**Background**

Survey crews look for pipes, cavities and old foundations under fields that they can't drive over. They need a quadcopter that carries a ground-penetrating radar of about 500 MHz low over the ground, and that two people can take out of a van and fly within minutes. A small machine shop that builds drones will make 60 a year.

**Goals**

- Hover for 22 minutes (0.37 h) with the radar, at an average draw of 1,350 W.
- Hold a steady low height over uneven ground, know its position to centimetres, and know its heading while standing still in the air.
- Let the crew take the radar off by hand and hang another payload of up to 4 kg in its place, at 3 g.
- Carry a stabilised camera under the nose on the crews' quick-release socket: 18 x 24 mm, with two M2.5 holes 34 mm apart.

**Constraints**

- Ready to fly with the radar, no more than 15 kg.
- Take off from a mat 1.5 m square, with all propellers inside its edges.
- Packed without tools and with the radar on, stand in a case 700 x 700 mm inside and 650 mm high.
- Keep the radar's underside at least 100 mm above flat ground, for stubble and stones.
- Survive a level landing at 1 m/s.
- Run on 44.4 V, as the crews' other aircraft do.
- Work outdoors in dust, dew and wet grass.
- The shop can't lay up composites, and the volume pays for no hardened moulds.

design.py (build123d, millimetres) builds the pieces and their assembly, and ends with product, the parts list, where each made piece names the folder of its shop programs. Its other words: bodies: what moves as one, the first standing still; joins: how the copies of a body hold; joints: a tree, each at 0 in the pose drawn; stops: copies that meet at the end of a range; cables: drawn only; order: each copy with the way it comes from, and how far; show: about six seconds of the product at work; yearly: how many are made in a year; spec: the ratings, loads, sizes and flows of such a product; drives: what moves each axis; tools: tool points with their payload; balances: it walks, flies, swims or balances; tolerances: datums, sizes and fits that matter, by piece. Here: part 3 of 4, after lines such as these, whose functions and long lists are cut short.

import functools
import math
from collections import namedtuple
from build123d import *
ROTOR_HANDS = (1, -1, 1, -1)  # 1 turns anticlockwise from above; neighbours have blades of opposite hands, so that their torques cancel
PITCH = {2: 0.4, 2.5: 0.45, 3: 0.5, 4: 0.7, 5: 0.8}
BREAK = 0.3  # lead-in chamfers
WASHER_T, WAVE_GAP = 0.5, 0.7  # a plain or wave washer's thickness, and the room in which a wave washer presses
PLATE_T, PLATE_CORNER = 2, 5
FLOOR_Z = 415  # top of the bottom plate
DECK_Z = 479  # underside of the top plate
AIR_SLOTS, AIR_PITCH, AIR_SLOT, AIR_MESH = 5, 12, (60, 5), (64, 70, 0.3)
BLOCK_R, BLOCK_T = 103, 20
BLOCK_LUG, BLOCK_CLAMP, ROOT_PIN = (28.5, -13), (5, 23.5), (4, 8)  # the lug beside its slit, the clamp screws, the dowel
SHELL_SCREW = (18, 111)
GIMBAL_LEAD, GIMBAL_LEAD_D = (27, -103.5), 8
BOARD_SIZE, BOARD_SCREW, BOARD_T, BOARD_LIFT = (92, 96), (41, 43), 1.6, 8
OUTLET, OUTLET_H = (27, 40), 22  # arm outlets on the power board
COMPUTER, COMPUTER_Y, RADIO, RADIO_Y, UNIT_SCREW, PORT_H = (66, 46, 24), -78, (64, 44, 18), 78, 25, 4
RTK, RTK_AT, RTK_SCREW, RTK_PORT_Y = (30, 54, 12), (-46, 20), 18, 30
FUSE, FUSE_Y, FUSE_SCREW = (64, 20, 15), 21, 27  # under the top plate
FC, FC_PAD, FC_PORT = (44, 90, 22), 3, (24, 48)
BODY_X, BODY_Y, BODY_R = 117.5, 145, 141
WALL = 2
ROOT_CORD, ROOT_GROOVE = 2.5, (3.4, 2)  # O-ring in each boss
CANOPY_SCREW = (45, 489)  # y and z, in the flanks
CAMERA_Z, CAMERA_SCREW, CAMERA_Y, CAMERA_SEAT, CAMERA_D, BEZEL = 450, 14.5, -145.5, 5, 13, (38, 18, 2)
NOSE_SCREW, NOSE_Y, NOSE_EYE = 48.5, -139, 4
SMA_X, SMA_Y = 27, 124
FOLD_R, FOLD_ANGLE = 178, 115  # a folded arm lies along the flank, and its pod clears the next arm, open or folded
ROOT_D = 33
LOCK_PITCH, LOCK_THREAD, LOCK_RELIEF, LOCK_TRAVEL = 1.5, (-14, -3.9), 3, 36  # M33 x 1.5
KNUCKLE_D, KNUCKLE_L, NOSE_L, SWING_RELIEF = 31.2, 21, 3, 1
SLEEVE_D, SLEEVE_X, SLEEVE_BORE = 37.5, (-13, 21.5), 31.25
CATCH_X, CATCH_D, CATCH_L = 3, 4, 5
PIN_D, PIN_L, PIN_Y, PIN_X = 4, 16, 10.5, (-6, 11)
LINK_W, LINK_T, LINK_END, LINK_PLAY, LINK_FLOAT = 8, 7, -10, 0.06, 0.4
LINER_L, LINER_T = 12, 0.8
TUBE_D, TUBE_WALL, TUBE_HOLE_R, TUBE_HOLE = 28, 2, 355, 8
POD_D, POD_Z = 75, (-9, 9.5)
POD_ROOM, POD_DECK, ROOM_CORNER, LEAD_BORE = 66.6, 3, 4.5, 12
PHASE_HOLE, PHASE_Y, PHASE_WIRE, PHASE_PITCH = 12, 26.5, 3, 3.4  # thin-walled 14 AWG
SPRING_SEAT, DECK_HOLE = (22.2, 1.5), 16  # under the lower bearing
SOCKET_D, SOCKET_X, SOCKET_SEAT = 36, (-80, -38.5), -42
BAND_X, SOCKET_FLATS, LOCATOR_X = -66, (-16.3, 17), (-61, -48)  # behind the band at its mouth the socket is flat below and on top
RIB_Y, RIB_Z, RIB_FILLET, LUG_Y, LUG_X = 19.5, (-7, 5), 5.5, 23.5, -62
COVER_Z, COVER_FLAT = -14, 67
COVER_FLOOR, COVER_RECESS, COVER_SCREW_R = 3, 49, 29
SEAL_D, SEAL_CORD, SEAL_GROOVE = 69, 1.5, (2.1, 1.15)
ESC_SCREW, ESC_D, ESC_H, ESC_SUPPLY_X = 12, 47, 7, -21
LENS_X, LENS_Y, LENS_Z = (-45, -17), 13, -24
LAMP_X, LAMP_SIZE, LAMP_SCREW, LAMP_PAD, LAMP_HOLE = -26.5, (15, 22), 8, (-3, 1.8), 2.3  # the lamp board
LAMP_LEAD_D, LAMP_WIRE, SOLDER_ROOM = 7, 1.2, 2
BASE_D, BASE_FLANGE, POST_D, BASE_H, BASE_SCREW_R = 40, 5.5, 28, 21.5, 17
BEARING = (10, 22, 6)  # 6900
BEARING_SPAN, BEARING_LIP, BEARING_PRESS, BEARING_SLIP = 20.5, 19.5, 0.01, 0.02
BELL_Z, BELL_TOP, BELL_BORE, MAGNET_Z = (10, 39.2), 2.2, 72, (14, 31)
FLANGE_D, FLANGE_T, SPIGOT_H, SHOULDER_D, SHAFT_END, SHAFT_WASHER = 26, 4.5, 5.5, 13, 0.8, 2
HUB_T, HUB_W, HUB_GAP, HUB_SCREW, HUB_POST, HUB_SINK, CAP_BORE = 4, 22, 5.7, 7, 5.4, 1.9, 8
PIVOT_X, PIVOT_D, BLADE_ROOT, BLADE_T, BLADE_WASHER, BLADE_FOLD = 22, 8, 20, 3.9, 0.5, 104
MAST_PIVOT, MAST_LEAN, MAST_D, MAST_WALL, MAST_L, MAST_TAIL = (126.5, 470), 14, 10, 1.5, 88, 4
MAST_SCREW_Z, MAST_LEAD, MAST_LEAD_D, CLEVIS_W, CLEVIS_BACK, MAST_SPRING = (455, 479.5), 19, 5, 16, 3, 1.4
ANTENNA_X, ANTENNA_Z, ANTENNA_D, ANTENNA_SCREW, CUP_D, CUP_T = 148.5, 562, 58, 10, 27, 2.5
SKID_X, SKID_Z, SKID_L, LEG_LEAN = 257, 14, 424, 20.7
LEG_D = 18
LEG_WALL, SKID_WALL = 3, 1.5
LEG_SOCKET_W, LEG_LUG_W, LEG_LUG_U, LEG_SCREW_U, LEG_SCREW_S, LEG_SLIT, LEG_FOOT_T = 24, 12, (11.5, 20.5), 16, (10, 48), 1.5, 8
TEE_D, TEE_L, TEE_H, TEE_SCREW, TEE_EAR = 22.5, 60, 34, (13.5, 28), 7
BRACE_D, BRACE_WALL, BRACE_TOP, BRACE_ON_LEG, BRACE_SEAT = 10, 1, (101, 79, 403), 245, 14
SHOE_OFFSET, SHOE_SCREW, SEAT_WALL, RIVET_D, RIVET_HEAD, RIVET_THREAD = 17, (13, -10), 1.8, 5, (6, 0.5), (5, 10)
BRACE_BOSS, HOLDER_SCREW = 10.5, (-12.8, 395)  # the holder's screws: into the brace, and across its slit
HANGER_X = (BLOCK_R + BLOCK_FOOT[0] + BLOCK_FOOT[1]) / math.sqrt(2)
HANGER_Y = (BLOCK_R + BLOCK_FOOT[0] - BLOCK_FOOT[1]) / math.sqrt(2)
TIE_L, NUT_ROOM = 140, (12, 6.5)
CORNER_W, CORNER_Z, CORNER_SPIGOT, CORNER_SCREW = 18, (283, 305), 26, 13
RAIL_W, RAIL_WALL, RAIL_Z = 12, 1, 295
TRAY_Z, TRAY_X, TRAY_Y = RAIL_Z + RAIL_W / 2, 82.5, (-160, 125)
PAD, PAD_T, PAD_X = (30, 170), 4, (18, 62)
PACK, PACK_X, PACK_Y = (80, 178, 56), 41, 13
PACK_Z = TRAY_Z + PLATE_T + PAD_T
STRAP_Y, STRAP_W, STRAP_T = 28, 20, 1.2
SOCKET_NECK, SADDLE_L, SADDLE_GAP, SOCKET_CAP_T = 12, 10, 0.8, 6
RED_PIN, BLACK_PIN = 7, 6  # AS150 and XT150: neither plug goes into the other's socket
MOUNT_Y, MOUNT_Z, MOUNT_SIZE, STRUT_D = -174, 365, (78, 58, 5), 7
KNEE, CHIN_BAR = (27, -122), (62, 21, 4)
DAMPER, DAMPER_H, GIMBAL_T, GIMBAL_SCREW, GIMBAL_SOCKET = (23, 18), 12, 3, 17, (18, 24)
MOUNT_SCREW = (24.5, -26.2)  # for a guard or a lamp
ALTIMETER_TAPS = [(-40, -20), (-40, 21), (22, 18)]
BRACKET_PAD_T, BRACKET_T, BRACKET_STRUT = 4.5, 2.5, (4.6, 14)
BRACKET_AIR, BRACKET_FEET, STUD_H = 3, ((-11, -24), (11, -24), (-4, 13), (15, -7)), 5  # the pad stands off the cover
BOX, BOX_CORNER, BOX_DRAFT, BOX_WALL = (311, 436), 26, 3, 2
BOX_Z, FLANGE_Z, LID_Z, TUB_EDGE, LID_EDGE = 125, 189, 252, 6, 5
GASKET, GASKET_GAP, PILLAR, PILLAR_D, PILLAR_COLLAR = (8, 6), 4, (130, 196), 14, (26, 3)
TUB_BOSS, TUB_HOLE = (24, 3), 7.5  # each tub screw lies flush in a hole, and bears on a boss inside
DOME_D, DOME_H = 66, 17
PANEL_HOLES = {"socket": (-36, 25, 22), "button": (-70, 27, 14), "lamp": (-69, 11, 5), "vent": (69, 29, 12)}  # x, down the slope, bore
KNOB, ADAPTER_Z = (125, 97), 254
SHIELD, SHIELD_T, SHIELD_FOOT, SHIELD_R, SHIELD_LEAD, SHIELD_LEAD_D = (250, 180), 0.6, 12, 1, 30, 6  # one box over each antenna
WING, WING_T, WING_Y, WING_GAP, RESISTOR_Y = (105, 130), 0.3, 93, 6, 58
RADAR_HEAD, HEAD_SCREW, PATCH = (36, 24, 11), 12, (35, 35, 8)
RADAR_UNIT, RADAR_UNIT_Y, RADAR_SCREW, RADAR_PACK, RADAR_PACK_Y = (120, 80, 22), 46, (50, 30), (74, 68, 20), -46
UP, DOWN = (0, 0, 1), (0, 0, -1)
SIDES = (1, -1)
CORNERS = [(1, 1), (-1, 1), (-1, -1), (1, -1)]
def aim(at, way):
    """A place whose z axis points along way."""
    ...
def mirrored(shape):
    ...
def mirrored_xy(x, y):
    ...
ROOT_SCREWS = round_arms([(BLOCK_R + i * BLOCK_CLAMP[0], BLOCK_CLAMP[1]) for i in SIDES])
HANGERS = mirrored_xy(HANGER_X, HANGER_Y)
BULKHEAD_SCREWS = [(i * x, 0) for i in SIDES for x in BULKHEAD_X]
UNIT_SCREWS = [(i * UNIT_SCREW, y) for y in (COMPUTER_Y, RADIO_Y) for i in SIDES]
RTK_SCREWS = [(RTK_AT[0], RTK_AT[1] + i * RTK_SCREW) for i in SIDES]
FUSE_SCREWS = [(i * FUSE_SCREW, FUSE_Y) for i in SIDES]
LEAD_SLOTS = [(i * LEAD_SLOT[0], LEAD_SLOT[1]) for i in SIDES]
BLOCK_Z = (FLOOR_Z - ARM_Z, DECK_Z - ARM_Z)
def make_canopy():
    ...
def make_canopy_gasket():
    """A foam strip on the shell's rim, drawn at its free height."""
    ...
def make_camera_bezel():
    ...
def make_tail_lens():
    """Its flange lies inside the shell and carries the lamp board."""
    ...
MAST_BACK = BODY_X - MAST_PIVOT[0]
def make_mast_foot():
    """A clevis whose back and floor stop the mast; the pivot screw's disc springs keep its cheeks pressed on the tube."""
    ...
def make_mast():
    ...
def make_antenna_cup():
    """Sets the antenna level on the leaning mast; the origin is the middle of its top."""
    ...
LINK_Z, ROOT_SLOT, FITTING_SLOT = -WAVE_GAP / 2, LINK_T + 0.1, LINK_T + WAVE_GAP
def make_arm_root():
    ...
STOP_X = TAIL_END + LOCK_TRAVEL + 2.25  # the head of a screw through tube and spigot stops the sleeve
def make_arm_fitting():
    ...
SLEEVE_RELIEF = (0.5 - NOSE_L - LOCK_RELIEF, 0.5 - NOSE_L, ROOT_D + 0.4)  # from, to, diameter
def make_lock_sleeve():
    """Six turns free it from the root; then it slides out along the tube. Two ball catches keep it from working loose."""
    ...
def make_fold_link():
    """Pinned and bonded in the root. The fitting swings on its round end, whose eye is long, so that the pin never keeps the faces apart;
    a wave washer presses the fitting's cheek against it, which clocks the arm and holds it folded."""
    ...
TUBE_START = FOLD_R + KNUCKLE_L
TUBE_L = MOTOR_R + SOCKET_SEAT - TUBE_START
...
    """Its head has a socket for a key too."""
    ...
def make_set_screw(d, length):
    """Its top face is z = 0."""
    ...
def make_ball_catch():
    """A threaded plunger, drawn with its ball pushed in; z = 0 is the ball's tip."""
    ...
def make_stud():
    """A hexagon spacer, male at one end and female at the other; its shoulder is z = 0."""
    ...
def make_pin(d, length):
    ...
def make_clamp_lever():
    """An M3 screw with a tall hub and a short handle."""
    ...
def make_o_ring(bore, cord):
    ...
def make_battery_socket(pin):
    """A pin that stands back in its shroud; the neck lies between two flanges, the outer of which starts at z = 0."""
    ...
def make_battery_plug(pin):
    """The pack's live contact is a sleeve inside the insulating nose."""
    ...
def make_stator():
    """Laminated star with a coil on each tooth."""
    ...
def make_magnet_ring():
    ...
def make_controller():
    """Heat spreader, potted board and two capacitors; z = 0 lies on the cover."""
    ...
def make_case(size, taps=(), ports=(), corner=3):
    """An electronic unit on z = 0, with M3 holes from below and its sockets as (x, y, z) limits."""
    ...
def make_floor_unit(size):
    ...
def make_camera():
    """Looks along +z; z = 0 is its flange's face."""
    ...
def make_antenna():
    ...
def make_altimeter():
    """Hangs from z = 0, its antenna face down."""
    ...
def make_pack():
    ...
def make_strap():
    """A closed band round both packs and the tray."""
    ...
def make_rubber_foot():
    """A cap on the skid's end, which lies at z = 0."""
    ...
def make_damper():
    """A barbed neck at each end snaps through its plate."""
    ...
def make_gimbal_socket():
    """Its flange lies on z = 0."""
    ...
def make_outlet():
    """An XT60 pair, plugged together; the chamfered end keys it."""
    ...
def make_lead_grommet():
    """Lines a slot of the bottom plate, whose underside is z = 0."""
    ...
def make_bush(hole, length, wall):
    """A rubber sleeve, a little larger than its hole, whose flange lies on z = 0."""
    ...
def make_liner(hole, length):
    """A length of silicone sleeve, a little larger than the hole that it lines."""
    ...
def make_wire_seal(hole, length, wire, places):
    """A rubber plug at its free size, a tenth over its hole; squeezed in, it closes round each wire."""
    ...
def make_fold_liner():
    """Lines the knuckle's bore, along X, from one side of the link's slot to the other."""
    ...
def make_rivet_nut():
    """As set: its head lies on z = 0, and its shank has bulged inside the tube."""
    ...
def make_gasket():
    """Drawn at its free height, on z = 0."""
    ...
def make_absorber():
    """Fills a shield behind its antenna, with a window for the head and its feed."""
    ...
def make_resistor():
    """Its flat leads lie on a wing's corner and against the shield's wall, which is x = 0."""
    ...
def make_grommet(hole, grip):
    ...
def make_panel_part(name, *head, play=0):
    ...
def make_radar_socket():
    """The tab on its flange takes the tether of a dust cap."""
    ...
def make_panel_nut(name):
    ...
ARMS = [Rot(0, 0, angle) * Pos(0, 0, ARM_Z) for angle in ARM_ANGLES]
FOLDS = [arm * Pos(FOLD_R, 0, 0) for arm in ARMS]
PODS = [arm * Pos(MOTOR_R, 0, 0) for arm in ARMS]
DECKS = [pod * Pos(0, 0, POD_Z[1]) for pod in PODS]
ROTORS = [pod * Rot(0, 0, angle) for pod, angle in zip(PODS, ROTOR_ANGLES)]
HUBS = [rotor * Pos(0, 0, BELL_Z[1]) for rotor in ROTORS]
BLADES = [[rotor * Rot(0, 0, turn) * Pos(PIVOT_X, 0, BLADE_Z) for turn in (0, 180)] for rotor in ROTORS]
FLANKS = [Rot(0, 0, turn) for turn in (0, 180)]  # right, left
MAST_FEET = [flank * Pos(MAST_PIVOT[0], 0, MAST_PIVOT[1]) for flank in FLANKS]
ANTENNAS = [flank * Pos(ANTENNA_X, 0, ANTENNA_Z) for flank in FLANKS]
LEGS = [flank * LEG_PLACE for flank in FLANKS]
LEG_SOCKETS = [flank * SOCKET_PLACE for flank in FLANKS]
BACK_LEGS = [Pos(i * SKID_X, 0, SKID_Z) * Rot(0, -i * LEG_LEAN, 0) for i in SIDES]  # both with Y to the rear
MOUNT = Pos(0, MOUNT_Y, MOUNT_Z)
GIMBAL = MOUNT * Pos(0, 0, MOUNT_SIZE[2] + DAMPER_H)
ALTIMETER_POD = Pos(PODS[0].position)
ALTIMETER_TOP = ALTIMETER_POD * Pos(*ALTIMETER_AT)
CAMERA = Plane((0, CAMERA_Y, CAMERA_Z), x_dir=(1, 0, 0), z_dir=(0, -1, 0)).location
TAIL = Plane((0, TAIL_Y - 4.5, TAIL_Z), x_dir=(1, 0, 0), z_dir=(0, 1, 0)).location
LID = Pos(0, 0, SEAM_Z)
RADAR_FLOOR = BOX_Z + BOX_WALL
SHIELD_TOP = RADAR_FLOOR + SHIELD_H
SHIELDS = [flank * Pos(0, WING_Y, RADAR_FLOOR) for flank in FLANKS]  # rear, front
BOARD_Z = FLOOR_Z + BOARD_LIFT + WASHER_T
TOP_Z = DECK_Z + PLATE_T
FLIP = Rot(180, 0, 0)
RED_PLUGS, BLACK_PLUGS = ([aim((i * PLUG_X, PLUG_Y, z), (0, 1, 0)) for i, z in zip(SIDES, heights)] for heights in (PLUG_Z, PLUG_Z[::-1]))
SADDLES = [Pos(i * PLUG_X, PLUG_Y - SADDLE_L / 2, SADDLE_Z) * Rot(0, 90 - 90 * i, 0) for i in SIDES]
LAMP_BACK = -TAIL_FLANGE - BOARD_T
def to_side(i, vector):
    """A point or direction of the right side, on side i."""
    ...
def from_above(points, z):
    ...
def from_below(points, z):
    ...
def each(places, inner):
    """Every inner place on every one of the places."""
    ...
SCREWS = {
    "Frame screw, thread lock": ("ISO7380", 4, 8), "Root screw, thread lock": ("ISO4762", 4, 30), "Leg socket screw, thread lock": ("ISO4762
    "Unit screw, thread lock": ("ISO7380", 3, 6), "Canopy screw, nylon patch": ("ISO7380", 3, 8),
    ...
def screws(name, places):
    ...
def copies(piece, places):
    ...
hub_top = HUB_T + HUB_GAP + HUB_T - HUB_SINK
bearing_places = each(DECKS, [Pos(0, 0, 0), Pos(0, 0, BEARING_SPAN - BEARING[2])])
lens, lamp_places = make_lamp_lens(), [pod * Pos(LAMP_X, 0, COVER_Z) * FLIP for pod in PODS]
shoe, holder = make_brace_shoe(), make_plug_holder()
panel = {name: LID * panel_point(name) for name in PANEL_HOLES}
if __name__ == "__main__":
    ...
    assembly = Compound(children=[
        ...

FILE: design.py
        Location() * make_canopy_gasket(),  # Canopy gasket-1
        Location() * make_canopy(),  # Canopy-1
        *copies(make_ring(3, 4, -5, 0), [aim((i * (BODY_X - WALL - 0.2), j * CANOPY_SCREW[0], CANOPY_SCREW[1]), (i, 0, 0)) for i, j in CORNERS]),  # Canopy insert
        *screws("Canopy screw, nylon patch", [aim((i * BODY_X, j * CANOPY_SCREW[0], CANOPY_SCREW[1]), (i, 0, 0)) for i, j in CORNERS]),  # Canopy screw, nylon patch
        CAMERA * Pos(0, 0, -CAMERA_SEAT) * make_camera(),  # Pilot camera-1
        CAMERA * make_camera_bezel(),  # Camera bezel-1
        *screws("Camera screw, nylon patch", each([CAMERA], [Pos(i * CAMERA_SCREW, 0, BEZEL[2]) for i in SIDES])),  # Camera screw, nylon patch
        TAIL * make_tail_lens(),  # Tail lens-1
        *screws("Tail lamp screw", each([TAIL], from_below([(i * LAMP_SCREW, 0) for i in SIDES], LAMP_BACK))),  # Tail lamp screw
        *copies(make_turned((0, -7), (3.2, -7), (4, -6), (4, 0), (3.2, 0), (3.2, 10), (0, 10)), from_above([(i * SMA_X, SMA_Y) for i in SIDES], FLOOR_Z)),  # Radio antenna
        *copies(make_ring(3, 4.2, 0, PLATE_T + BOARD_LIFT), from_above(mirrored_xy(*BOARD_SCREW), UNDER_Z)),  # Board standoff
        *copies(make_ring(3.2, 7, 0, WASHER_T), from_above(mirrored_xy(*BOARD_SCREW), BOARD_Z - WASHER_T) + each(MAST_FEET, [aim((0, CLEVIS_W / 2, 0), (0, 1, 0))])),  # Washer
        Pos(0, 0, FLOOR_Z + AIR_MESH[2] / 2) * Box(*AIR_MESH),  # Vent mesh-1
        Pos(0, 0, BOARD_Z) * make_power_board(),  # Power board-1
        *copies(make_outlet(), from_above(mirrored_xy(*OUTLET), BOARD_Z + BOARD_T)),  # Arm outlet
        *copies(make_lead_grommet(), from_above(LEAD_SLOTS, UNDER_Z)),  # Lead grommet
        Pos(*GIMBAL_LEAD, UNDER_Z) * make_liner(GIMBAL_LEAD_D, PLATE_T),  # Gimbal lead bush-1
        Pos(0, COMPUTER_Y, FLOOR_Z) * make_floor_unit(COMPUTER),  # Payload computer-1
        Pos(0, RADIO_Y, FLOOR_Z) * make_floor_unit(RADIO),  # Radio-1
        Pos(*RTK_AT, TOP_Z) * make_case(RTK, [(0, i * RTK_SCREW) for i in SIDES], [((-10, 10), (-RTK_PORT_Y, RTK_PORT_Y), (3, 9))]),  # RTK receiver-1
        Pos(0, FUSE_Y, DECK_Z) * FLIP * make_case(FUSE, [(i * FUSE_SCREW, 0) for i in SIDES]),  # Main fuse-1
        Pos(0, 0, TOP_Z) * make_case((FC[0] - 4, FC[1] - 6, FC_PAD)),  # Damping pad-1
        Pos(0, 0, TOP_Z + FC_PAD) * make_case(FC, ports=[((-18, 18), (-FC_PORT[1], FC_PORT[1]), (5, 13)), ((-FC_PORT[0], FC_PORT[0]), (-30, 30), (5, 13))]),  # Flight controller-1
        *screws("Unit screw, thread lock", from_above(mirrored_xy(*BOARD_SCREW), BOARD_Z + BOARD_T) + from_below(UNIT_SCREWS, UNDER_Z) + from_below(RTK_SCREWS, DECK_Z)
                + each(SHIELDS[:1], from_below(PROCESSOR_SCREWS, SHIELD_H - SHIELD_T)) + from_above(FUSE_SCREWS, TOP_Z)
                + each(SHIELDS, from_above(HEAD_TAPS, SHIELD_H))),  # Unit screw, thread lock
        # masts
        *copies(make_mast_foot(), MAST_FEET),  # Mast foot
        *copies(make_mast(), each(MAST_FEET, [Rot(0, MAST_LEAN, 0) * Pos(0, 0, -MAST_TAIL)])),  # Mast
        *copies(make_grommet(MAST_LEAD_D, MAST_WALL + 1), each(MAST_FEET, [Rot(0, MAST_LEAN, 0) * aim((-MAST_D / 2, 0, MAST_LEAD), (-1, 0, 0))])
                + each(MAST_FEET, [aim((MAST_BACK, 0, MAST_LEAD), (1, 0, 0))])),  # Mast grommet
        *screws("Mast pivot screw", each(MAST_FEET, [aim((0, -CLEVIS_W / 2, 0), (0, -1, 0))])),  # Mast pivot screw
        *copies(make_ring(3.2, 8, 0, MAST_SPRING), each(MAST_FEET, [aim((0, CLEVIS_W / 2 + WASHER_T, 0), (0, 1, 0))])),  # Mast disc spring
        *copies(make_lock_nut(3, 5.5, 2.4, 4), each(MAST_FEET, [aim((0, CLEVIS_W / 2 + WASHER_T + MAST_SPRING, 0), (0, 1, 0))])),  # Mast pivot nut
        *copies(make_antenna_cup(), ANTENNAS),  # Antenna cup
        *copies(make_antenna(), ANTENNAS),  # GNSS antenna
        # arms
        *copies(make_arm_root(), FOLDS),  # Arm root
        *screws("Root screw, thread lock", from_above(ROOT_SCREWS, DECK_Z)),  # Root screw, thread lock
        *copies(make_pin(*ROOT_PIN), each(ARMS, [Pos(BLOCK_R, 0, BLOCK_Z[1] - ROOT_PIN[1])])),  # Root dowel
        *copies(make_fold_link(), each(FOLDS, [Pos(0, PIN_Y, LINK_Z - LINK_T / 2)])),  # Fold link
        *copies(make_pin(PIN_D, PIN_L), each(FOLDS, [Pos(x, PIN_Y, -PIN_L / 2) for x in PIN_X])),  # Fold pin
        *copies(make_ring(4.3, 9, 0, WASHER_T), each(FOLDS, [Pos(PIN_X[1], PIN_Y, FITTING_SLOT / 2 - WASHER_T)])),  # Fold wave washer
        *copies(make_arm_fitting(), FOLDS),  # Arm fitting
        *copies(make_fold_liner(), each(FOLDS, [Pos(x, 0, 0) for x in (-BREAK - LINER_L, BREAK)])),  # Fold liner
        *copies(make_lock_sleeve(), FOLDS),  # Lock sleeve
        *copies(make_ball_catch(), each(FOLDS, [aim((CATCH_X, i * KNUCKLE_D / 2, 0), (0, i, 0)) for i in SIDES])),  # Catch screw
        *screws("Sleeve stop screw, thread lock", each(FOLDS, from_below([(STOP_X, 0)], -TUBE_D / 2))),  # Sleeve stop screw, thread lock
        *copies(make_arm_tube(), each(ARMS, [Pos(TUBE_START, 0, 0) * Rot(0, 90, 0)])),  # Arm tube
        ARMS[0] * Pos(TUBE_HOLE_R, 0, -TUBE_D / 2) * FLIP * make_grommet(TUBE_HOLE, TUBE_WALL + 0.8),  # Altimeter grommet-1
        # drives
        *copies(make_pod(), PODS),  # Pod
        *copies(make_bush(LEAD_BORE, 9, 1.5), each(PODS, [aim((SOCKET_SEAT, 0, 0), (-1, 0, 0))])),  # Pod grommet
        *screws("Clamp screw, thread lock", each(PODS, from_above(CLAMP_SCREWS, RIB_Z[1]))
                + each(LEG_SOCKETS, [aim((LEG_SCREW_U, -LEG_LUG_W / 2, LEG_SCREW_S[1]), (0, -1, 0))])),  # Clamp screw, thread lock
        *copies(make_set_screw(3, 5), each(PODS, from_above([(x, 0) for x in LOCATOR_X], SOCKET_FLATS[1] - 0.4))),  # Locating screw, thread lock
        *copies(make_pod_cover(), each(PODS, [Pos(0, 0, COVER_Z)])),  # Pod cover
        *copies(make_o_ring(SEAL_D, SEAL_CORD), each(PODS, [Pos(0, 0, POD_Z[0] - SEAL_GROOVE[1] / 2)])),  # Pod seal
        *copies(make_wire_seal(LAMP_LEAD_D, COVER_T - SOLDER_ROOM, LAMP_WIRE, [(0, i * LAMP_PAD[1]) for i in SIDES]),
                each(PODS, [Pos(LAMP_X + LAMP_PAD[0], 0, COVER_Z + SOLDER_ROOM)])),  # Lamp lead seal
        *copies(make_wire_seal(PHASE_HOLE, POD_DECK, PHASE_WIRE, [(n * PHASE_PITCH, 0) for n in (-1, 0, 1)]), each(DECKS, [Pos(0, PHASE_Y, -POD_DECK)])),  # Phase lead seal
        *screws("Cover screw, thread lock", each(PODS, from_below(COVER_SCREWS, COVER_Z + 0.1))),  # Cover screw, thread lock
        *copies(make_controller(), each(PODS, [Pos(0, 0, COVER_Z + COVER_FLOOR)])),  # Motor controller
        *screws("Controller screw, thread lock", each(PODS[1:], from_below([(0, i * ESC_SCREW) for i in SIDES], COVER_Z))),  # Controller screw, thread lock
        *copies(make_stud(), each(PODS[:1], from_below([(0, i * ESC_SCREW) for i in SIDES], COVER_Z))),  # Controller stud, thread lock
        *copies(make_lamp_board(), lamp_places + [TAIL * Pos(0, 0, LAMP_BACK) * Rot(0, 0, 90)]),  # Lamp board
        *copies(lens, PODS[::3]),  # Front lens
        *copies(lens, PODS[1:3]),  # Rear lens
        *screws("Lens screw, nylon patch", each(PODS, from_below([(LAMP_X, i * LAMP_SCREW) for i in SIDES], LENS_Z + 2))),  # Lens screw, nylon patch
        *copies(make_motor_base(), DECKS),  # Motor base
        *screws("Motor screw, thread lock", each(DECKS, from_below(BASE_SCREWS, -POD_DECK))),  # Motor screw, thread lock
        *copies(make_stator(), each(DECKS, [Pos(0, 0, BASE_FLANGE)])),  # Stator
        *copies(make_ring(14.3, BEARING[1], 0, BEARING[2]), bearing_places),  # Bearing outer ring
        *copies(make_ring(BEARING[0], 13.8, 0, BEARING[2]), bearing_places),  # Bearing inner ring
        *copies(make_ring(18, BEARING[1] - 0.2, -SPRING_SEAT[1], 0), DECKS),  # Bearing wave washer
        *copies(make_bearing_spacer(), each(DECKS, [Pos(0, 0, BEARING[2])])),  # Bearing spacer
        *copies(make_motor_shaft(), each(ROTORS, [Pos(0, 0, POD_Z[1])])),  # Motor shaft
        *copies(make_ring(4.3, 12, -SHAFT_WASHER, 0), DECKS),  # Shaft washer
        *screws("Shaft screw, thread lock", each(DECKS, from_below([(0, 0)], -SHAFT_WASHER))),  # Shaft screw, thread lock
        *copies(make_motor_bell(), ROTORS),  # Motor bell
        *copies(make_magnet_ring(), each(ROTORS, [Pos(0, 0, MAGNET_Z[0])])),  # Magnet ring
        # propellers
        *copies(make_hub_plate(), HUBS),  # Hub plate
        *copies(make_ring(PIVOT_D + 0.1, 17, 0, BLADE_WASHER), each(HUBS, [Pos(x, y, HUB_T + z) for x, y in PIVOTS for z in (0, BLADE_WASHER + BLADE_T)])),  # Blade washer

        *copies(make_ring(8.4, 15, 0, HUB_GAP - BLADE_T - 2 * BLADE_WASHER), each(HUBS, from_above(PIVOTS, HUB_T + BLADE_T + 2 * BLADE_WASHER))),  # Blade wave washer
        *copies(make_blade(1), BLADES[0] + BLADES[2]),  # Propeller blade CCW
        *copies(make_blade(-1), BLADES[1] + BLADES[3]),  # Propeller blade CW
        *copies(make_hub_cap(), each(HUBS, [Pos(0, 0, HUB_T + HUB_GAP)])),  # Hub cap
        *screws("Hub screw, thread lock", each(HUBS, from_above(HUB_SCREWS, hub_top))),  # Hub screw, thread lock
        *screws("Blade screw, thread lock", each(HUBS, from_above(PIVOTS, hub_top))),  # Blade screw, thread lock
        # altimeter
        ALTIMETER_POD * make_altimeter_bracket(),  # Altimeter bracket-1
        ALTIMETER_TOP * make_altimeter(),  # Radar altimeter-1
        *copies(make_thumb_screw(3, 6, 6, 3.5, 9, 6.5), each(PODS[:1], from_below([(0, i * ESC_SCREW) for i in SIDES], BRACKET_TOP - BRACKET_PAD_T))),  # Bracket thumb screw
        # landing gear
        *copies(make_leg_socket(), LEG_SOCKETS),  # Leg socket
        *screws("Leg socket screw, thread lock", from_below(BULKHEAD_SCREWS, UNDER_Z - LEG_FOOT_T)),  # Leg socket screw, thread lock
        *copies(make_clamp_lever(), each(LEG_SOCKETS, [Plane((LEG_SCREW_U, -LEG_LUG_W / 2, LEG_SCREW_S[0]), x_dir=(0, 0, -1), z_dir=(0, -1, 0)).location])),  # Leg clamp lever
        *copies(make_leg(), each(BACK_LEGS, [Pos(0, 0, LEG_START)])),  # Leg
        *copies(make_skid_tee(), LEGS),  # Skid tee
        *screws("Tee screw", each(LEGS, [aim((TEE_EAR, i * TEE_SCREW[0], TEE_SCREW[1]), (1, 0, 0)) for i in SIDES])),  # Tee screw
        *copies(make_lock_nut(3, 5.5, 2.4, 4), each(LEGS, [aim((-TEE_EAR, i * TEE_SCREW[0], TEE_SCREW[1]), (-1, 0, 0)) for i in SIDES])),  # Tee nut
        *copies(make_skid(), each(LEGS, [aim((0, -SKID_L / 2, 0), (0, 1, 0))])),  # Skid
        *copies(make_rubber_foot(), each(LEGS, [aim((0, i * SKID_L / 2, 0), (0, i, 0)) for i in SIDES])),  # Rubber foot
        *copies(make_brace(), [Plane(to_side(i, BRACE_LOW), to_side(i, BRACE_ACROSS), to_side(i, BRACE_WAY)).location for i in SIDES]),  # Brace
        BACK_LEGS[0] * Pos(0, 0, BRACE_ON_LEG) * shoe,  # Right brace shoe-1
        BACK_LEGS[1] * Pos(0, 0, BRACE_ON_LEG) * mirrored(shoe),  # Left brace shoe-1
        *copies(make_rivet_nut(), each(BACK_LEGS, [aim((0, LEG_D / 2, BRACE_ON_LEG + SHOE_SCREW[1]), (0, 1, 0))])),  # Rivet nut
        *screws("Brace screw, thread lock", each(BACK_LEGS, [aim((0, SHOE_SCREW[0], BRACE_ON_LEG + SHOE_SCREW[1]), (0, 1, 0))])),  # Brace screw, thread lock
        Pos(HANGER_X, HANGER_Y, 0) * holder,  # Right plug holder-1
        Pos(-HANGER_X, HANGER_Y, 0) * mirrored(holder),  # Left plug holder-1
        *copies(make_socket_cap(), each(SADDLES, [Pos(0, SADDLE_L / 2, 0)])),  # Socket cap
        # tray and packs
        *copies(make_hanger_collar(), from_above(HANGERS, UNDER_Z)),  # Hanger collar
        *copies(make_hanger(), from_above(HANGERS, HANGER_FOOT)),  # Hanger
        *copies(make_tray_corner(), [Pos(x, y, RAIL_Z) * Rot(0, 0, 0 if x > 0 else 180) for x, y in HANGERS]),  # Tray corner
        *copies(make_turned((0, 0), (2, 0), (2, 0.48 - TIE_L), (1.55, -TIE_L), (0, -TIE_L)), from_below(HANGERS, CORNER_Z[0] - 0.5)),  # Tie rod, thread lock
        *copies(make_lock_nut(4, 7, 3.2, 5), from_below(HANGERS, CORNER_Z[0] + NUT_ROOM[1])),  # Tie rod nut
        *copies(make_tray_rail(), [Pos(0, i * HANGER_Y, RAIL_Z) for i in SIDES]),  # Tray rail
        *screws("Rail screw, thread lock", [aim((i * (HANGER_X - CORNER_SCREW), j * (HANGER_Y + RAIL_W / 2), RAIL_Z), (0, j, 0)) for i, j in CORNERS]),  # Rail screw, thread lock
        Pos(0, 0, TRAY_Z) * make_tray(),  # Tray-1
        *screws("Tray screw, thread lock", from_above(POSTS, TRAY_Z + PLATE_T)),  # Tray screw, thread lock
        *copies(make_pack_pad(), [Pos(i * x, PACK_Y, TRAY_Z + PLATE_T) for i in SIDES for x in PAD_X]),  # Pack pad
        *copies(make_pack_stop(), from_above([(0, y) for y in STOP_Y], TRAY_Z + PLATE_T)),  # Pack stop
        *copies(make_pack(), [Pos(i * PACK_X, PACK_Y, PACK_Z) for i in SIDES]),  # Battery pack
        *copies(make_strap(), [Pos(0, i * STRAP_Y, PACK_Z) for i in SIDES]),  # Pack strap
        *copies(make_battery_socket(RED_PIN), RED_PLUGS),  # Red socket
        *copies(make_battery_socket(BLACK_PIN), BLACK_PLUGS),  # Black socket
        *copies(make_battery_plug(RED_PIN), RED_PLUGS),  # Red plug
        *copies(make_battery_plug(BLACK_PIN), BLACK_PLUGS),  # Black plug
        # nose mount
        MOUNT * make_nose_frame(),  # Nose frame-1
        *screws("Mount screw", each([MOUNT], from_above([(i * MOUNT_SCREW[0], MOUNT_SCREW[1]) for i in SIDES], MOUNT_SIZE[2]))),  # Mount screw
        *copies(make_damper(), each([MOUNT], from_above(mirrored_xy(*DAMPER), MOUNT_SIZE[2]))),  # Gimbal damper
        GIMBAL * make_gimbal_plate(),  # Gimbal plate-1
        GIMBAL * Pos(0, 0, GIMBAL_T) * make_gimbal_socket(),  # Gimbal socket-1
        # screws of the printed pieces
        *screws("Short tapping screw", from_below(mirrored_xy(*SHELL_SCREW)[:2], UNDER_Z)
                + each(MAST_FEET, [aim((MAST_BACK + CLEVIS_BACK, 0, z - MAST_PIVOT[1]), (1, 0, 0)) for z in MAST_SCREW_Z]) + from_below(STOP_SCREWS, TRAY_Z)
                + [aim(to_side(i, BRACE_PIN), to_side(i, BRACE_ACROSS)) for i in SIDES]),  # Short tapping screw
        *screws("Long tapping screw", from_below(mirrored_xy(*SHELL_SCREW)[2:], UNDER_Z - CHIN_BAR[2])
                + [aim((i * NOSE_SCREW, NOSE_Y - NOSE_EYE, CAMERA_Z), (0, -1, 0)) for i in SIDES]
                + [aim((i * (HANGER_X + HOLDER_EARS[1]), HANGER_Y + HOLDER_SCREW[0], HOLDER_SCREW[1]), (i, 0, 0)) for i in SIDES]
                + each(SADDLES, [aim((-SADDLE_GAP / 2 - SOCKET_CAP_T, 0, 0), (-1, 0, 0))])),  # Long tapping screw
        *screws("Small screw, nylon patch", each(ANTENNAS, from_below([(0, i * ANTENNA_SCREW) for i in SIDES], -CUP_T)) + each([GIMBAL], from_below([(0, i * GIMBAL_SCREW) for i in SIDES], 0))
                + each([ALTIMETER_TOP], from_above(ALTIMETER_TAPS, BRACKET_T))),  # Small screw, nylon patch
        # ground radar
        *copies(make_radar_post(), from_above(POSTS, ADAPTER_Z + PLATE_T)),  # Radar post
        Pos(0, 0, ADAPTER_Z) * make_adapter_plate(),  # Adapter plate-1
        *screws("Post screw, thread lock", from_below(POSTS, ADAPTER_Z)),  # Post screw, thread lock
        *copies(make_thumb_screw(4, 14, 9, 2, 13, 7), from_above(mirrored_xy(*KNOB), ADAPTER_Z + PLATE_T)),  # Radar knob
        *copies(make_turned((2, 2), (6, 2), (6, 0), (4, 0), (4, -BOX_WALL - 0.1), (5, -BOX_WALL - 0.1), (5, -4.5), (4, -7), (4, -11), (2, -11)),
                from_above(mirrored_xy(*KNOB), LID_Z)),  # Well nut
        LID * make_radar_lid(),  # Radar lid-1
        Pos(0, 0, FLANGE_Z) * FLIP * make_radar_tub(),  # Radar tub-1
        Pos(0, 0, FLANGE_Z) * make_gasket(),  # Radar gasket-1
        *copies(make_lid_pillar(), from_above(mirrored_xy(*PILLAR), RADAR_FLOOR + TUB_BOSS[1])),  # Lid pillar
        *copies(make_pillar_collar(), from_above(mirrored_xy(*PILLAR), LID_Z - BOX_WALL - PILLAR_COLLAR[1])),  # Pillar collar
        *copies(make_ring(3, 4, -6, 0), from_below(mirrored_xy(*PILLAR), RADAR_FLOOR + TUB_BOSS[1])),  # Pillar insert
        *copies(make_tub_boss(), from_above(mirrored_xy(*PILLAR), RADAR_FLOOR)),  # Tub boss
        *copies(make_ring(3.2, 7, 0, WASHER_T), from_below(mirrored_xy(*PILLAR), RADAR_FLOOR)),  # Tub washer
        *screws("Tub screw, nylon patch", from_below(mirrored_xy(*PILLAR), RADAR_FLOOR - WASHER_T)),  # Tub screw, nylon patch
        *copies(make_radar_shield(), SHIELDS),  # Radar shield
        *copies(make_grommet(SHIELD_LEAD_D, SHIELD_T), each(SHIELDS, [Pos(0, SHIELD_LEAD, SHIELD_H)])),  # Shield grommet
        *copies(make_absorber(), each(SHIELDS, [Pos(0, 0, WING_T)])),  # Radar absorber
        *copies(make_antenna_wing(), each(SHIELDS, [flank * Pos(WING_GAP / 2, 0, 0) for flank in FLANKS])),  # Antenna wing
        *copies(make_resistor(), each(SHIELDS, each(FLANKS, from_above([(SHIELD[0] / 2 - SHIELD_T, i * RESISTOR_Y) for i in SIDES], WING_T)))),  # Loading resistor
        SHIELDS[0] * Pos(0, 0, SHIELD_H - SHIELD_T) * FLIP * make_case(RADAR_HEAD, HEAD_TAPS),  # Radar pulser-1
        SHIELDS[1] * Pos(0, 0, SHIELD_H - SHIELD_T) * FLIP * make_case(RADAR_HEAD, HEAD_TAPS),  # Radar sampler-1
        Pos(0, RADAR_UNIT_Y, SHIELD_TOP) * make_case(RADAR_UNIT, mirrored_xy(*RADAR_SCREW)[::2]),  # Radar processor-1
        Pos(0, RADAR_PACK_Y, SHIELD_TOP) * make_case(RADAR_PACK),  # Radar battery-1
        Pos(0, 0, LID_Z + DOME_H - BOX_WALL) * FLIP * make_case(PATCH),  # Radar link antenna-1
        panel["socket"] * make_radar_socket(),  # Radar socket-1
        panel["button"] * make_panel_part("button", (8.5, 0), (8.5, 1), (6, 2), (0, 2.2)),  # Radar button-1
        panel["vent"] * make_panel_part("vent", (11, 0), (10.5, 1.5), (9, 0.6), (0, 0.6)),  # Radar vent-1
        panel["lamp"] * make_panel_part("lamp", (3.5, 0), (2.5, 3), (0, 4), play=0.1),  # Radar lamp-1
        panel["socket"] * make_panel_nut("socket"),  # Socket nut-1
        panel["button"] * make_panel_nut("button"),  # Button nut-1
        panel["vent"] * make_panel_nut("vent"),  # Vent nut-1
    ])


# ======== The product

ALU, HARD_ALU, SOFT_ALU = "aluminium 6061-T6", "aluminium 7075-T6", "aluminium 5052-H32"
BLACK, CARBON, GREY = "#38383a anodised aluminium", "#333335 anodised aluminium", "#303032 plastic"
N = range(1, 5)


def made(folder, material, finish, **more):
    return {"folder": folder, "material": material, "finish": finish, **more}


def unit(name, material, finish, grams, *threads):
    return {"bought": name, "material": material, "finish": finish, "grams": grams, **({"threads": list(threads)} if threads else {})}


def carbon_tube(d, wall, length):
    grams = round(math.pi * (d - wall) * wall * length * 1.55e-3)
    return unit(f"roll-wrapped carbon fibre tube {d} x {d - 2 * wall:g}, {length:g} long, mostly lengthwise plies, 110 GPa", "carbon fibre", "#333335 plastic", grams)


def thread(d, start, end, male=False, pitch=None):
    return {"male": male, "d": d, "pitch": pitch or PITCH[d], "from": list(start), "to": list(end)}


def taps(d, points, depth):
    return [thread(d, (x, y, 0), (x, y, depth)) for x, y in points]


def named(piece, *numbers):
    return [f"{piece}-{n}" for n in numbers]


def share(piece, k, count=1, after=0):
    """The copies of a piece that belong to the k-th arm, leg or mast."""
    return named(piece, *range(after + (k - 1) * count + 1, after + k * count + 1))


def at(place, x=0, y=0, z=0):
    return [round(v, 3) for v in (place * Pos(x, y, z)).position]


def way(place, x=0, y=0, z=0):
    return [round(v, 5) for v in (place * Pos(x, y, z)).position - place.position]


def put(names, direction=None, travel=30, **more):
    names = [names] if isinstance(names, str) else names
    return {"put": names, **({"from": list(direction), "travel": travel} if direction else {}), **more}


def group(name, steps, direction, travel):
    return [{"group": name, "steps": steps}, put("@" + name, direction, travel)]


def blades(k):
    return share("Propeller blade CCW" if ROTOR_HANDS[k - 1] > 0 else "Propeller blade CW", (k + 1) // 2, 2)


def lens_of(k):
    return ("Front lens-1", "Rear lens-1", "Rear lens-2", "Front lens-2")[k - 1]


def controller_screws(k):
    return share("Controller screw, thread lock", k - 1, 2) if k > 1 else named("Controller stud, thread lock", 1, 2)


LOCK_ANGLE = round(360 * LOCK_TRAVEL / LOCK_PITCH)  # past its thread the sleeve just slides
THUMB_SCREWS, HEADS_OF_RADAR = named("Bracket thumb screw", 1, 2), ("Radar pulser-1", "Radar sampler-1")
ALTIMETER_SET = ["Altimeter bracket-1", "Radar altimeter-1", *named("Small screw, nylon patch", 7, 8, 9)]
MOTOR = "frameless outrunner motor 6415, 24 slots 28 poles, 130 rpm/V, 44 V 45 A, sensorless, commutated by back-EMF"

pieces = {
    "Bottom plate": made("bottom_plate", HARD_ALU, CARBON), "Top plate": made("top_plate", HARD_ALU, CARBON),
    "Root block": made("root_block", ALU, BLACK), "Bulkhead": made("bulkhead", ALU, BLACK),
    "Body shell": made("body_shell", "PA12", GREY), "Canopy": made("canopy", "PA12", GREY),
    "Camera bezel": made("camera_bezel", "PA12", GREY), "Tail lens": made("tail_lens", "PETG", "#ff2a2a plastic"),
    "Power board": made("power_board", "FR4", "green"), "Lamp board": made("lamp_board", "FR4", "white"),
    "Mast foot": made("mast_foot", "PA12", GREY), "Mast": made("mast", ALU, CARBON), "Antenna cup": made("antenna_cup", "PA12", GREY),
    "Arm root": made("arm_root", HARD_ALU, BLACK, threads=[thread(ROOT_D, (LOCK_THREAD[0], 0, 0), (LOCK_THREAD[1], 0, 0), True, LOCK_PITCH)]),
    "Lock sleeve": made("lock_sleeve", HARD_ALU, BLACK, threads=[thread(ROOT_D, (SLEEVE_X[0], 0, 0), (SLEEVE_RELIEF[0], 0, 0), False, LOCK_PITCH)]),
    "Arm fitting": made("arm_fitting", HARD_ALU, BLACK), "Fold link": made("fold_link", "stainless steel 303", "stainless steel"),
    "Arm tube": carbon_tube(TUBE_D, TUBE_WALL, TUBE_L), "Leg": carbon_tube(LEG_D, LEG_WALL, LEG_L), "Skid": carbon_tube(LEG_D, SKID_WALL, SKID_L),
    "Pod": made("pod", ALU, BLACK), "Pod cover": made("pod_cover", ALU, BLACK),
    "Front lens": made("lamp_lens", "PETG", "#ff1010 plastic"), "Rear lens": made("lamp_lens", "PETG", "#8fe030 plastic"),
    "Motor base": made("motor_base", ALU, BLACK), "Motor shaft": made("motor_shaft", "stainless steel 303", "stainless steel"),
    "Bearing spacer": made("bearing_spacer", "stainless steel 303", "stainless steel"), "Motor bell": made("motor_bell", ALU, BLACK),
    "Hub plate": made("hub_plate", HARD_ALU, BLACK), "Hub cap": made("hub_cap", HARD_ALU, BLACK),
    "Altimeter bracket": made("altimeter_bracket", "PA12", GREY),
    "Leg socket": made("leg_socket", HARD_ALU, BLACK), "Skid tee": made("skid_tee", "PA12", GREY),
    "Brace": made("brace", ALU, CARBON), "Right brace shoe": made("right_brace_shoe", "PA12", GREY), "Left brace shoe": made("left_brace_shoe", "PA12", GREY),
    "Right plug holder": made("right_plug_holder", "PA12", GREY), "Left plug holder": made("left_plug_holder", "PA12", GREY),
    "Socket cap": made("socket_cap", "PA12", GREY), "Pack stop": made("pack_stop", "PA12", GREY),
    "Hanger": made("hanger", ALU, CARBON), "Hanger collar": made("hanger_collar", ALU, BLACK), "Tray corner": made("tray_corner", ALU, BLACK),
    "Tray rail": made("tray_rail", ALU, CARBON), "Tray": made("tray", ALU, CARBON), "Pack pad": made("pack_pad", "foam", "black foam"),
    "Nose frame": made("nose_frame", "PA12", GREY), "Gimbal plate": made("gimbal_plate", ALU, CARBON),
    "Radar post": made("radar_post", ALU, BLACK), "Adapter plate": made("adapter_plate", ALU, CARBON),
    "Radar lid": made("radar_lid", "ASA", "#e3202f plastic"), "Radar tub": made("radar_tub", "ASA", GREY), "Lid pillar": made("lid_pillar", "ASA", GREY),
    "Pillar collar": made("pillar_collar", "ASA", GREY), "Tub boss": made("tub_boss", "ASA", GREY),
    "Radar shield": made("radar_shield", SOFT_ALU, "tin"), "Antenna wing": made("antenna_wing", "brass C260", "brass"),
    **{name: {"bought": f"{kind} {'' if kind == 'TAPPING' else 'M'}{d}x{length}", "finish": "stainless steel"} for name, (kind, d, length) in SCREWS.items()},
    "Canopy insert": {"bought": "INSERT M3x5"}, "Board standoff": {"bought": f"STANDOFF M3x{PLATE_T + BOARD_LIFT}"},
    "Pillar insert": {"bought": "INSERT M3x6"}, **{name: {"bought": "ISO10511 M3", "finish": "stainless steel"} for name in ("Mast pivot nut", "Tee nut")},
    "Rivet nut": {**unit("blind rivet nut M3, thin head, grip 2 to 3.5", "aluminium", "aluminium", 0.3, thread(3, *[(0, 0, -z) for z in RIVET_THREAD])), "set": True},
    "Tie rod, thread lock": {"bought": f"ROD M4x{TIE_L}", "finish": "stainless steel"}, "Tie rod nut": {"bought": "ISO10511 M4", "finish": "stainless steel"},
    "Fold pin": {"bought": f"ISO2338 {PIN_D}x{PIN_L}", "finish": "stainless steel"}, "Pod seal": {"bought": f"ORING {SEAL_D}x{SEAL_CORD}"},
    "Bearing outer ring": {"bought": "BEARING 6900"}, "Bearing inner ring": {"bought": "BEARING 6900"},
    "Root dowel": {"bought": f"ISO2338 {ROOT_PIN[0]}x{ROOT_PIN[1]}", "finish": "stainless steel"}, "Root seal": {"bought": f"ORING {ROOT_D}x{ROOT_CORD}"},
    "Locating screw, thread lock": {"bought": "ISO4026 M3x5", "finish": "stainless steel"}, "Washer": {"bought": "ISO7089 M3", "finish": "stainless steel"},
    "Fold wave washer": {"bought": "DIN137 M4", "finish": "stainless steel"},
    "Blade wave washer": unit("light wave spring 8.4 x 15, 2 high when free, 50 N at 0.8", "stainless steel 304", "stainless steel", 0.2),
    "Mast disc spring": unit("three disc springs DIN 2093 8 x 3.2 x 0.4 in series, 1.8 high when free, 170 N at 1.4", "stainless steel 304", "stainless steel", 0.4),
    "Bearing wave washer": unit("wave spring washer for a 22 mm bearing, 2.8 high when free, 50 N at 1.5", "stainless steel 304", "stainless steel", 0.4),
    "Catch screw": unit(f"short spring ball plunger M{CATCH_D}x{CATCH_L}, 12 N, with nylon locking patch", "stainless steel 304", "stainless steel", 0.4,
                        thread(CATCH_D, (0, 0, CATCH_L), (0, 0, 0.3), True)),
    "Controller stud, thread lock": unit(f"male-female hexagon spacer M3x{STUD_H}", "stainless steel 304", "stainless steel", 1,
                                         thread(3, (0, 0, 0), (0, 0, -8), True), thread(3, (0, 0, STUD_H), (0, 0, 0.7))),
    "Tub washer": {"bought": "NYLON M3"},  # it seals the screw
    "Shaft washer": unit("thick washer M4, 12 x 2", "stainless steel 304", "stainless steel", 1.6),
    "Blade washer": unit("PTFE thrust washer 8 x 17 x 0.5", "PTFE", "#303032 plastic", 0.2),
    # The stator is laminated steel wound with copper, and the ring is steel with neodymium magnets
    "Stator": unit(MOTOR, "copper", "copper", 215), "Magnet ring": unit(MOTOR, "steel", "steel", 86),
    "Motor controller": unit("potted brushless motor controller (ESC) 12S 60 A, with 5 V lamp output", "aluminium", "#1c5a34 plastic", 42,
                             *taps(3, [(0, i * ESC_SCREW) for i in SIDES], 6)),
    "Propeller blade CCW": unit("folding propeller blade 26 inch, anticlockwise, carbon composite", "PA6-GF30", "#3c3c3e plastic", 36),
    "Propeller blade CW": unit("folding propeller blade 26 inch, clockwise, carbon composite", "PA6-GF30", "#3c3c3e plastic", 36),
    "Main fuse": unit("bolt-down fuse 125 A 58 V in a covered holder with brass inserts", "PA6", GREY, 28, *taps(3, [(i * FUSE_SCREW, 0) for i in SIDES], 6)),
    "Arm outlet": unit("XT60 plug and socket, 60 A", "PA6", "#e8c020 plastic", 7),
    "Flight controller": unit("flight controller 5 V 2.5 W with inertial sensors and barometer", "aluminium", "#e07020 plastic", 75),
    "Damping pad": unit("self-adhesive damping foam pad", "foam", "black foam", 2),
    "Payload computer": unit("payload computer 12 V 6 W with Wi-Fi", "aluminium", "#50545a plastic", 110, *taps(3, [(i * UNIT_SCREW, 0) for i in SIDES], 6)),
    "Radio": unit("control and video air unit 12 V 5 W", "aluminium", "#707478 plastic", 70, *taps(3, [(i * UNIT_SCREW, 0) for i in SIDES], 6)),
    "RTK receiver": unit("two-antenna RTK receiver 5 V 1 W", "aluminium", "#707478 plastic", 35, *taps(3, [(0, i * RTK_SCREW) for i in SIDES], 6)),
    "GNSS antenna": unit("multi-band GNSS patch antenna 58 mm, with compass and brass inserts", "ASA", "#38383a plastic", 44, *taps(2.5, [(0, i * ANTENNA_SCREW) for i in SIDES], 5)),
    "Radio antenna": unit("stub antenna 2.4 GHz on a bulkhead jack", "ASA", GREY, 4),
    "Pilot camera": unit("pilot camera 12 V 1 W, 19 mm, with flange and brass inserts", "ABS", "#4a4a4e plastic", 12, *taps(2.5, [(i * CAMERA_SCREW, 0) for i in SIDES], -4)),
    "Radar altimeter": unit("radar altimeter 77 GHz, 12 V 2 W, with brass inserts", "ASA", GREY, 80, *taps(2.5, ALTIMETER_TAPS, -5)),
    "Bracket thumb screw": unit("knurled thumb screw M3x6 with nylon locking patch", "stainless steel 304", "blackened steel", 2.5, thread(3, (0, 0, 0), (0, 0, -6), True)),
    "Leg clamp lever": unit("clamping lever M3x12", "stainless steel 304", "stainless steel", 4.5, thread(3, (0, 0, 0), (0, 0, -12), True)),
    "Lead grommet": unit("oval rubber grommet 30 x 18", "rubber EPDM", "#2e2e30 rubber", 1),
    "Pod grommet": unit("rubber cable bush for a 12 mm hole", "rubber EPDM", "#2e2e30 rubber", 0.6),
    "Lamp lead seal": unit("silicone seal for two wires in a 7 mm hole", "silicone", "#2e2e30 rubber", 0.2),
    "Phase lead seal": unit("silicone seal for three wires in a 12 mm hole", "silicone", "#2e2e30 rubber", 0.4),
    "Fold liner": unit("rubber edge liner, a bush against chafing, cut to length", "rubber EPDM", "#2e2e30 rubber", 0.3),
    "Radar gasket": unit("self-adhesive EPDM foam gasket strip 8 x 6", "foam", "black foam", 10),
    "Canopy gasket": unit("self-adhesive EPDM foam gasket strip, 2.5 thick", "foam", "black foam", 1),
    "Vent mesh": unit("self-adhesive water-repellent vent mesh", "fabric", "#303032 fabric", 0.5),
    "Radar absorber": unit("carbon-loaded absorber foam, 50 thick", "foam", "black foam", 85),
    "Loading resistor": unit("thick-film resistor 220 ohm 1 W with flat leads", "copper", "tin", 0.4),
    "Shield grommet": unit("rubber grommet for a 6 mm hole", "rubber EPDM", "#2e2e30 rubber", 0.1),
    "Gimbal lead bush": unit("silicone cable bush for an 8 mm hole", "silicone", "#2e2e30 rubber", 0.05),
    "Mast grommet": unit("rubber grommet for a 5 mm hole", "rubber EPDM", "#2e2e30 rubber", 0.05),
    "Altimeter grommet": unit("rubber grommet for an 8 mm hole", "rubber EPDM", "#2e2e30 rubber", 0.1),
    "Rubber foot": unit("rubber end cap for 18 mm tube", "rubber EPDM", "#2e2e30 rubber", 11),
    "Battery pack": unit("lithium polymer battery 6S 22.2 V 16 Ah 355 Wh, with protection board and thermistor", "PVC", "#b4b4b4 plastic", 1900),
    "Pack strap": unit("hook-and-loop webbing strap 20 mm", "fabric", "#303032 fabric", 10),
    "Red socket": unit("AS150 anti-spark connector, shrouded 7 mm pin, red", "PA6", "#d81820 plastic", 8),
    "Red plug": unit("AS150 anti-spark connector, insulated 7 mm sleeve, red", "PA6", "#d81820 plastic", 8),
    "Black socket": unit("XT150 connector, shrouded 6 mm pin, black", "PA6", GREY, 7), "Black plug": unit("XT150 connector, insulated 6 mm sleeve, black", "PA6", GREY, 7),
    "Gimbal damper": unit("silicone ball damper 14 mm", "silicone", "#2e2e30 rubber", 1.8),
    "Gimbal socket": unit("quick-release gimbal socket", "aluminium", BLACK, 18, *taps(2.5, [(0, i * GIMBAL_SCREW) for i in SIDES], 4)),
    "Radar knob": unit("knurled thumb screw M4x14", "stainless steel 304", "blackened steel", 7, thread(4, (0, 0, 0), (0, 0, -14), True)),
    "Well nut": unit("rubber well nut M4 with brass core", "rubber EPDM", "#2e2e30 rubber", 1.5, thread(4, (0, 0, -4), (0, 0, -11))),
    "Radar pulser": unit("ground radar pulser head 500 MHz with balun, 12 V 1 W", "aluminium", "aluminium", 20, *taps(3, HEAD_TAPS, 6)),
    "Radar sampler": unit("ground radar sampler head with balun, 12 V 1 W", "aluminium", "aluminium", 24, *taps(3, HEAD_TAPS, 6)),
    "Radar processor": unit("ground radar processor 12 V 4 W with wireless link and logger", "aluminium", "#50545a plastic", 190, *taps(3, mirrored_xy(*RADAR_SCREW)[::2], 6)),
    "Radar battery": unit("lithium-ion battery 3S 11.1 V 4.4 Ah 49 Wh, with protection board and thermistor", "PVC", "#2860b0 plastic", 200),
    "Radar link antenna": unit("patch antenna 2.4 GHz, 35 mm", "ABS", "#c8b890 plastic", 20),
    "Radar socket": unit("sealed charging and Ethernet panel socket M22", "PA6", GREY, 14, thread(22, (0, 0, 0), (0, 0, -12), True, 1)),
    "Radar button": unit("sealed latching push switch M14, 2 A", "stainless steel 304", "stainless steel", 12, thread(14, (0, 0, 0), (0, 0, -12), True, 1)),
    "Radar vent": unit("membrane vent plug M12", "PA6", "#e3202f plastic", 2, thread(12, (0, 0, 0), (0, 0, -10), True, 1)),
    "Radar lamp": unit("panel indicator 5 mm, 12 V", "PC", GREY, 1),
    **{f"{n.title()} nut": unit(f"panel nut M{d}x1", "PA6", GREY, 1, thread(d, (0, 0, -BOX_WALL), (0, 0, -BOX_WALL - 3), False, 1))
       for n, (_, _, d) in PANEL_HOLES.items() if n != "lamp"},
}

bodies, joints, joins, stops, drives = {"frame": ["Bottom plate-1"]}, [], [], [], []
for k, fold, pod in zip(N, FOLDS, PODS):
    bodies[f"arm {k}"] = ([f"{p}-{k}" for p in ("Arm fitting", "Arm tube", "Pod", "Pod grommet", "Pod cover", "Pod seal", "Motor controller", "Lamp board", "Motor base", "Stator")]
                          + [f"Fold pin-{2 * k}", f"Fold liner-{2 * k}", f"Lamp lead seal-{k}", f"Phase lead seal-{k}", lens_of(k)]
                          + [f"Fold wave washer-{k}", f"Bearing wave washer-{k}", f"Sleeve stop screw, thread lock-{k}", *share("Locating screw, thread lock", k, 2)]
                          + [*controller_screws(k), *share("Lens screw, nylon patch", k, 2), *share("Bearing outer ring", k, 2)]
                          + [n for p in ("Clamp", "Cover", "Motor") for n in share(f"{p} screw, thread lock", k, 4)] + ([*ALTIMETER_SET, *THUMB_SCREWS, "Altimeter grommet-1"] if k == 1 else []))
    bodies[f"sleeve {k}"] = [f"Lock sleeve-{k}", *share("Catch screw", k, 2)]
    bodies[f"rotor {k}"] = ([f"{p}-{k}" for p in ("Motor bell", "Magnet ring", "Motor shaft", "Bearing spacer", "Shaft washer", "Shaft screw, thread lock", "Hub plate", "Hub cap")]
                            + share("Bearing inner ring", k, 2) + share("Blade washer", k, 4) + share("Blade wave washer", k, 2)
                            + share("Hub screw, thread lock", k, 4) + share("Blade screw, thread lock", k, 2))
    joints += [{"name": f"fold {k}", "type": "hinge", "on": "frame", "moves": f"arm {k}", "at": at(fold, PIN_X[1], PIN_Y), "axis": UP, "range": [0, FOLD_ANGLE],
                "after": {f"lock {k}": LOCK_ANGLE}, "holds_by": [f"Fold link-{k}", f"Arm fitting-{k}"]},
               {"name": f"lock {k}", "type": "screw", "on": f"arm {k}", "moves": f"sleeve {k}", "at": at(fold), "axis": way(fold, x=1),
                "pitch": LOCK_PITCH, "range": [0, LOCK_ANGLE], "comes_out": True, "holds_by": [f"Catch screw-{2 * k}", f"Arm fitting-{k}"]},
               {"name": f"rotor {k}", "type": "hinge", "on": f"arm {k}", "moves": f"rotor {k}", "at": at(pod, z=POD_Z[1] + BEARING_SPAN / 2), "axis": [0, 0, ROTOR_HANDS[k - 1]]}]
    drives.append({"joint": f"rotor {k}", "by": [f"Stator-{k}", f"Magnet ring-{k}"], "rated": 1.5, "peak": 3.3, "speed": 4500 * 6, "brake": False})
    stops += [{"joint": f"fold {k}", "at": 0, "between": [f"Arm fitting-{k}", f"Arm root-{k}"]},
              {"joint": f"fold {k}", "at": FOLD_ANGLE, "between": [f"Arm fitting-{k}", f"Fold link-{k}"]},
              {"joint": f"lock {k}", "at": 0, "between": [f"Lock sleeve-{k}", f"Arm fitting-{k}"]},
              {"joint": f"lock {k}", "at": LOCK_ANGLE, "between": [f"Lock sleeve-{k}", f"Sleeve stop screw, thread lock-{k}"]}]
    for letter, blade, place, washer in zip("ab", blades(k), BLADES[k - 1], share("Blade washer", k, 4)[1::2]):
        bodies[f"blade {k}{letter}"] = [blade]
        joints.append({"name": f"blade {k}{letter}", "type": "hinge", "on": f"rotor {k}", "moves": f"blade {k}{letter}", "at": at(place), "axis": UP,
                       "range": [-BLADE_FOLD, BLADE_FOLD], "holds_by": [washer, blade]})  # the rotor's speed flings it out against this drag
    joins += [[f"Arm tube-{k}", f"Arm fitting-{k}", "glue"], [f"Arm tube-{k}", f"Pod-{k}", "clamp"],
              [f"Arm root-{k}", f"Root block-{k}", "clamp"], [f"Root dowel-{k}", f"Root block-{k}", "glue"], [f"Fold link-{k}", f"Arm root-{k}", "glue"],
              [f"Fold pin-{2 * k - 1}", f"Arm root-{k}", "glue"], [f"Fold pin-{2 * k}", f"Arm fitting-{k}", "glue"],
              [f"Stator-{k}", f"Motor base-{k}", "glue"], [f"Magnet ring-{k}", f"Motor bell-{k}", "glue"], [f"Motor shaft-{k}", f"Motor bell-{k}", "glue"],
              [f"Pod grommet-{k}", f"Pod-{k}", "press"], [f"Lamp lead seal-{k}", f"Pod cover-{k}", "press"], [f"Phase lead seal-{k}", f"Pod-{k}", "press"],
              [f"Fold liner-{2 * k - 1}", f"Arm root-{k}", "glue"], [f"Fold liner-{2 * k}", f"Arm fitting-{k}", "glue"],
              [f"Bearing outer ring-{2 * k}", f"Motor base-{k}", "press"], [f"Pillar collar-{k}", f"Lid pillar-{k}", "glue"], [f"Pillar collar-{k}", "Radar lid-1", "glue"],
              [f"Board standoff-{k}", "Bottom plate-1", "press"], [f"Arm outlet-{k}", "Power board-1", "solder"], [f"Lid pillar-{k}", "Radar lid-1", "glue"],
              [f"Tub boss-{k}", "Radar tub-1", "glue"],
              [f"Canopy insert-{k}", "Canopy-1", "press"], [f"Pillar insert-{k}", f"Lid pillar-{k}", "press"],  # melted in
              [f"Gimbal damper-{k}", "Nose frame-1", "snap"], [f"Gimbal damper-{k}", "Gimbal plate-1", "snap"], [f"Pack pad-{k}", "Tray-1", "glue"],
              [f"Rubber foot-{k}", f"Skid-{(k + 1) // 2}", "press"], [f"Antenna wing-{k}", f"Radar absorber-{(k + 1) // 2}", "glue"],
              [f"Well nut-{k}", "Radar lid-1", "press"],  # its screw swells it under the lid
              *[[resistor, n, "solder"] for resistor in share("Loading resistor", k, 2) for n in (f"Antenna wing-{k}", f"Radar shield-{(k + 1) // 2}")]]
for k, side, foot in zip(N, ("Right", "Left"), MAST_FEET):
    bodies[f"mast {k}"] = [f"Mast-{k}", f"Mast grommet-{k}", f"Antenna cup-{k}", f"GNSS antenna-{k}", *share("Small screw, nylon patch", k, 2)]
    joints.append({"name": f"mast {k}", "type": "hinge", "on": "frame", "moves": f"mast {k}", "at": at(foot), "axis": way(foot, y=1),
                   "range": [0, 90], "holds_by": [f"Mast foot-{k}", f"Mast-{k}"]})
    stops += [{"joint": f"mast {k}", "at": angle, "between": [f"Mast-{k}", f"Mast foot-{k}"]} for angle in (0, 90)]
    joins += [[f"Antenna cup-{k}", f"Mast-{k}", "glue"], [f"Leg-{k}", f"Leg socket-{k}", "clamp"], [f"Leg-{k}", f"Skid tee-{k}", "clamp"], [f"Skid-{k}", f"Skid tee-{k}", "glue"],
              [f"Brace-{k}", f"{side} brace shoe-1", "glue"], [f"{side} plug holder-1", f"Hanger-{k}", "clamp"], [f"Mast grommet-{k + 2}", "Body shell-1", "snap"],
              [f"Radar shield-{k}", "Radar tub-1", "glue"], [f"Radar absorber-{k}", f"Radar shield-{k}", "glue"], [f"Shield grommet-{k}", f"Radar shield-{k}", "snap"],
              [f"Mast grommet-{k}", f"Mast-{k}", "snap"], [f"Rivet nut-{k}", f"Leg-{k}", "stake"], [f"Lead grommet-{k}", "Bottom plate-1", "snap"],
              [f"Radio antenna-{k}", "Body shell-1", "glue"],  # held by the nut of its jack
              *[[f"Pack strap-{k}", n, "tie"] for n in ("Battery pack-1", "Battery pack-2", "Tray-1")],  # drawn tight through a buckle
              *[[f"{c} socket-{k}", f"{side} plug holder-1", "clamp"] for c in ("Red", "Black")],
              *[[f"{c} plug-{k}", f"{c} socket-{k}", "press"] for c in ("Red", "Black")]]  # a sprung contact that a hand pulls out
joins += [["Tail lens-1", "Body shell-1", "glue"], ["Damping pad-1", "Top plate-1", "glue"], ["Flight controller-1", "Damping pad-1", "glue"],
          ["Radar gasket-1", "Radar tub-1", "glue"], ["Canopy gasket-1", "Body shell-1", "glue"], ["Vent mesh-1", "Bottom plate-1", "glue"],
          ["Radar battery-1", "Radar shield-2", "glue"],  # on hook-and-loop tape
          ["Radar link antenna-1", "Radar lid-1", "glue"], ["Radar lamp-1", "Radar lid-1", "glue"], ["Altimeter grommet-1", "Arm tube-1", "snap"],
          ["Gimbal lead bush-1", "Bottom plate-1", "press"]]

FRONT, BACK, RIGHT, LEFT = (0, -1, 0), (0, 1, 0), (1, 0, 0), (-1, 0, 0)
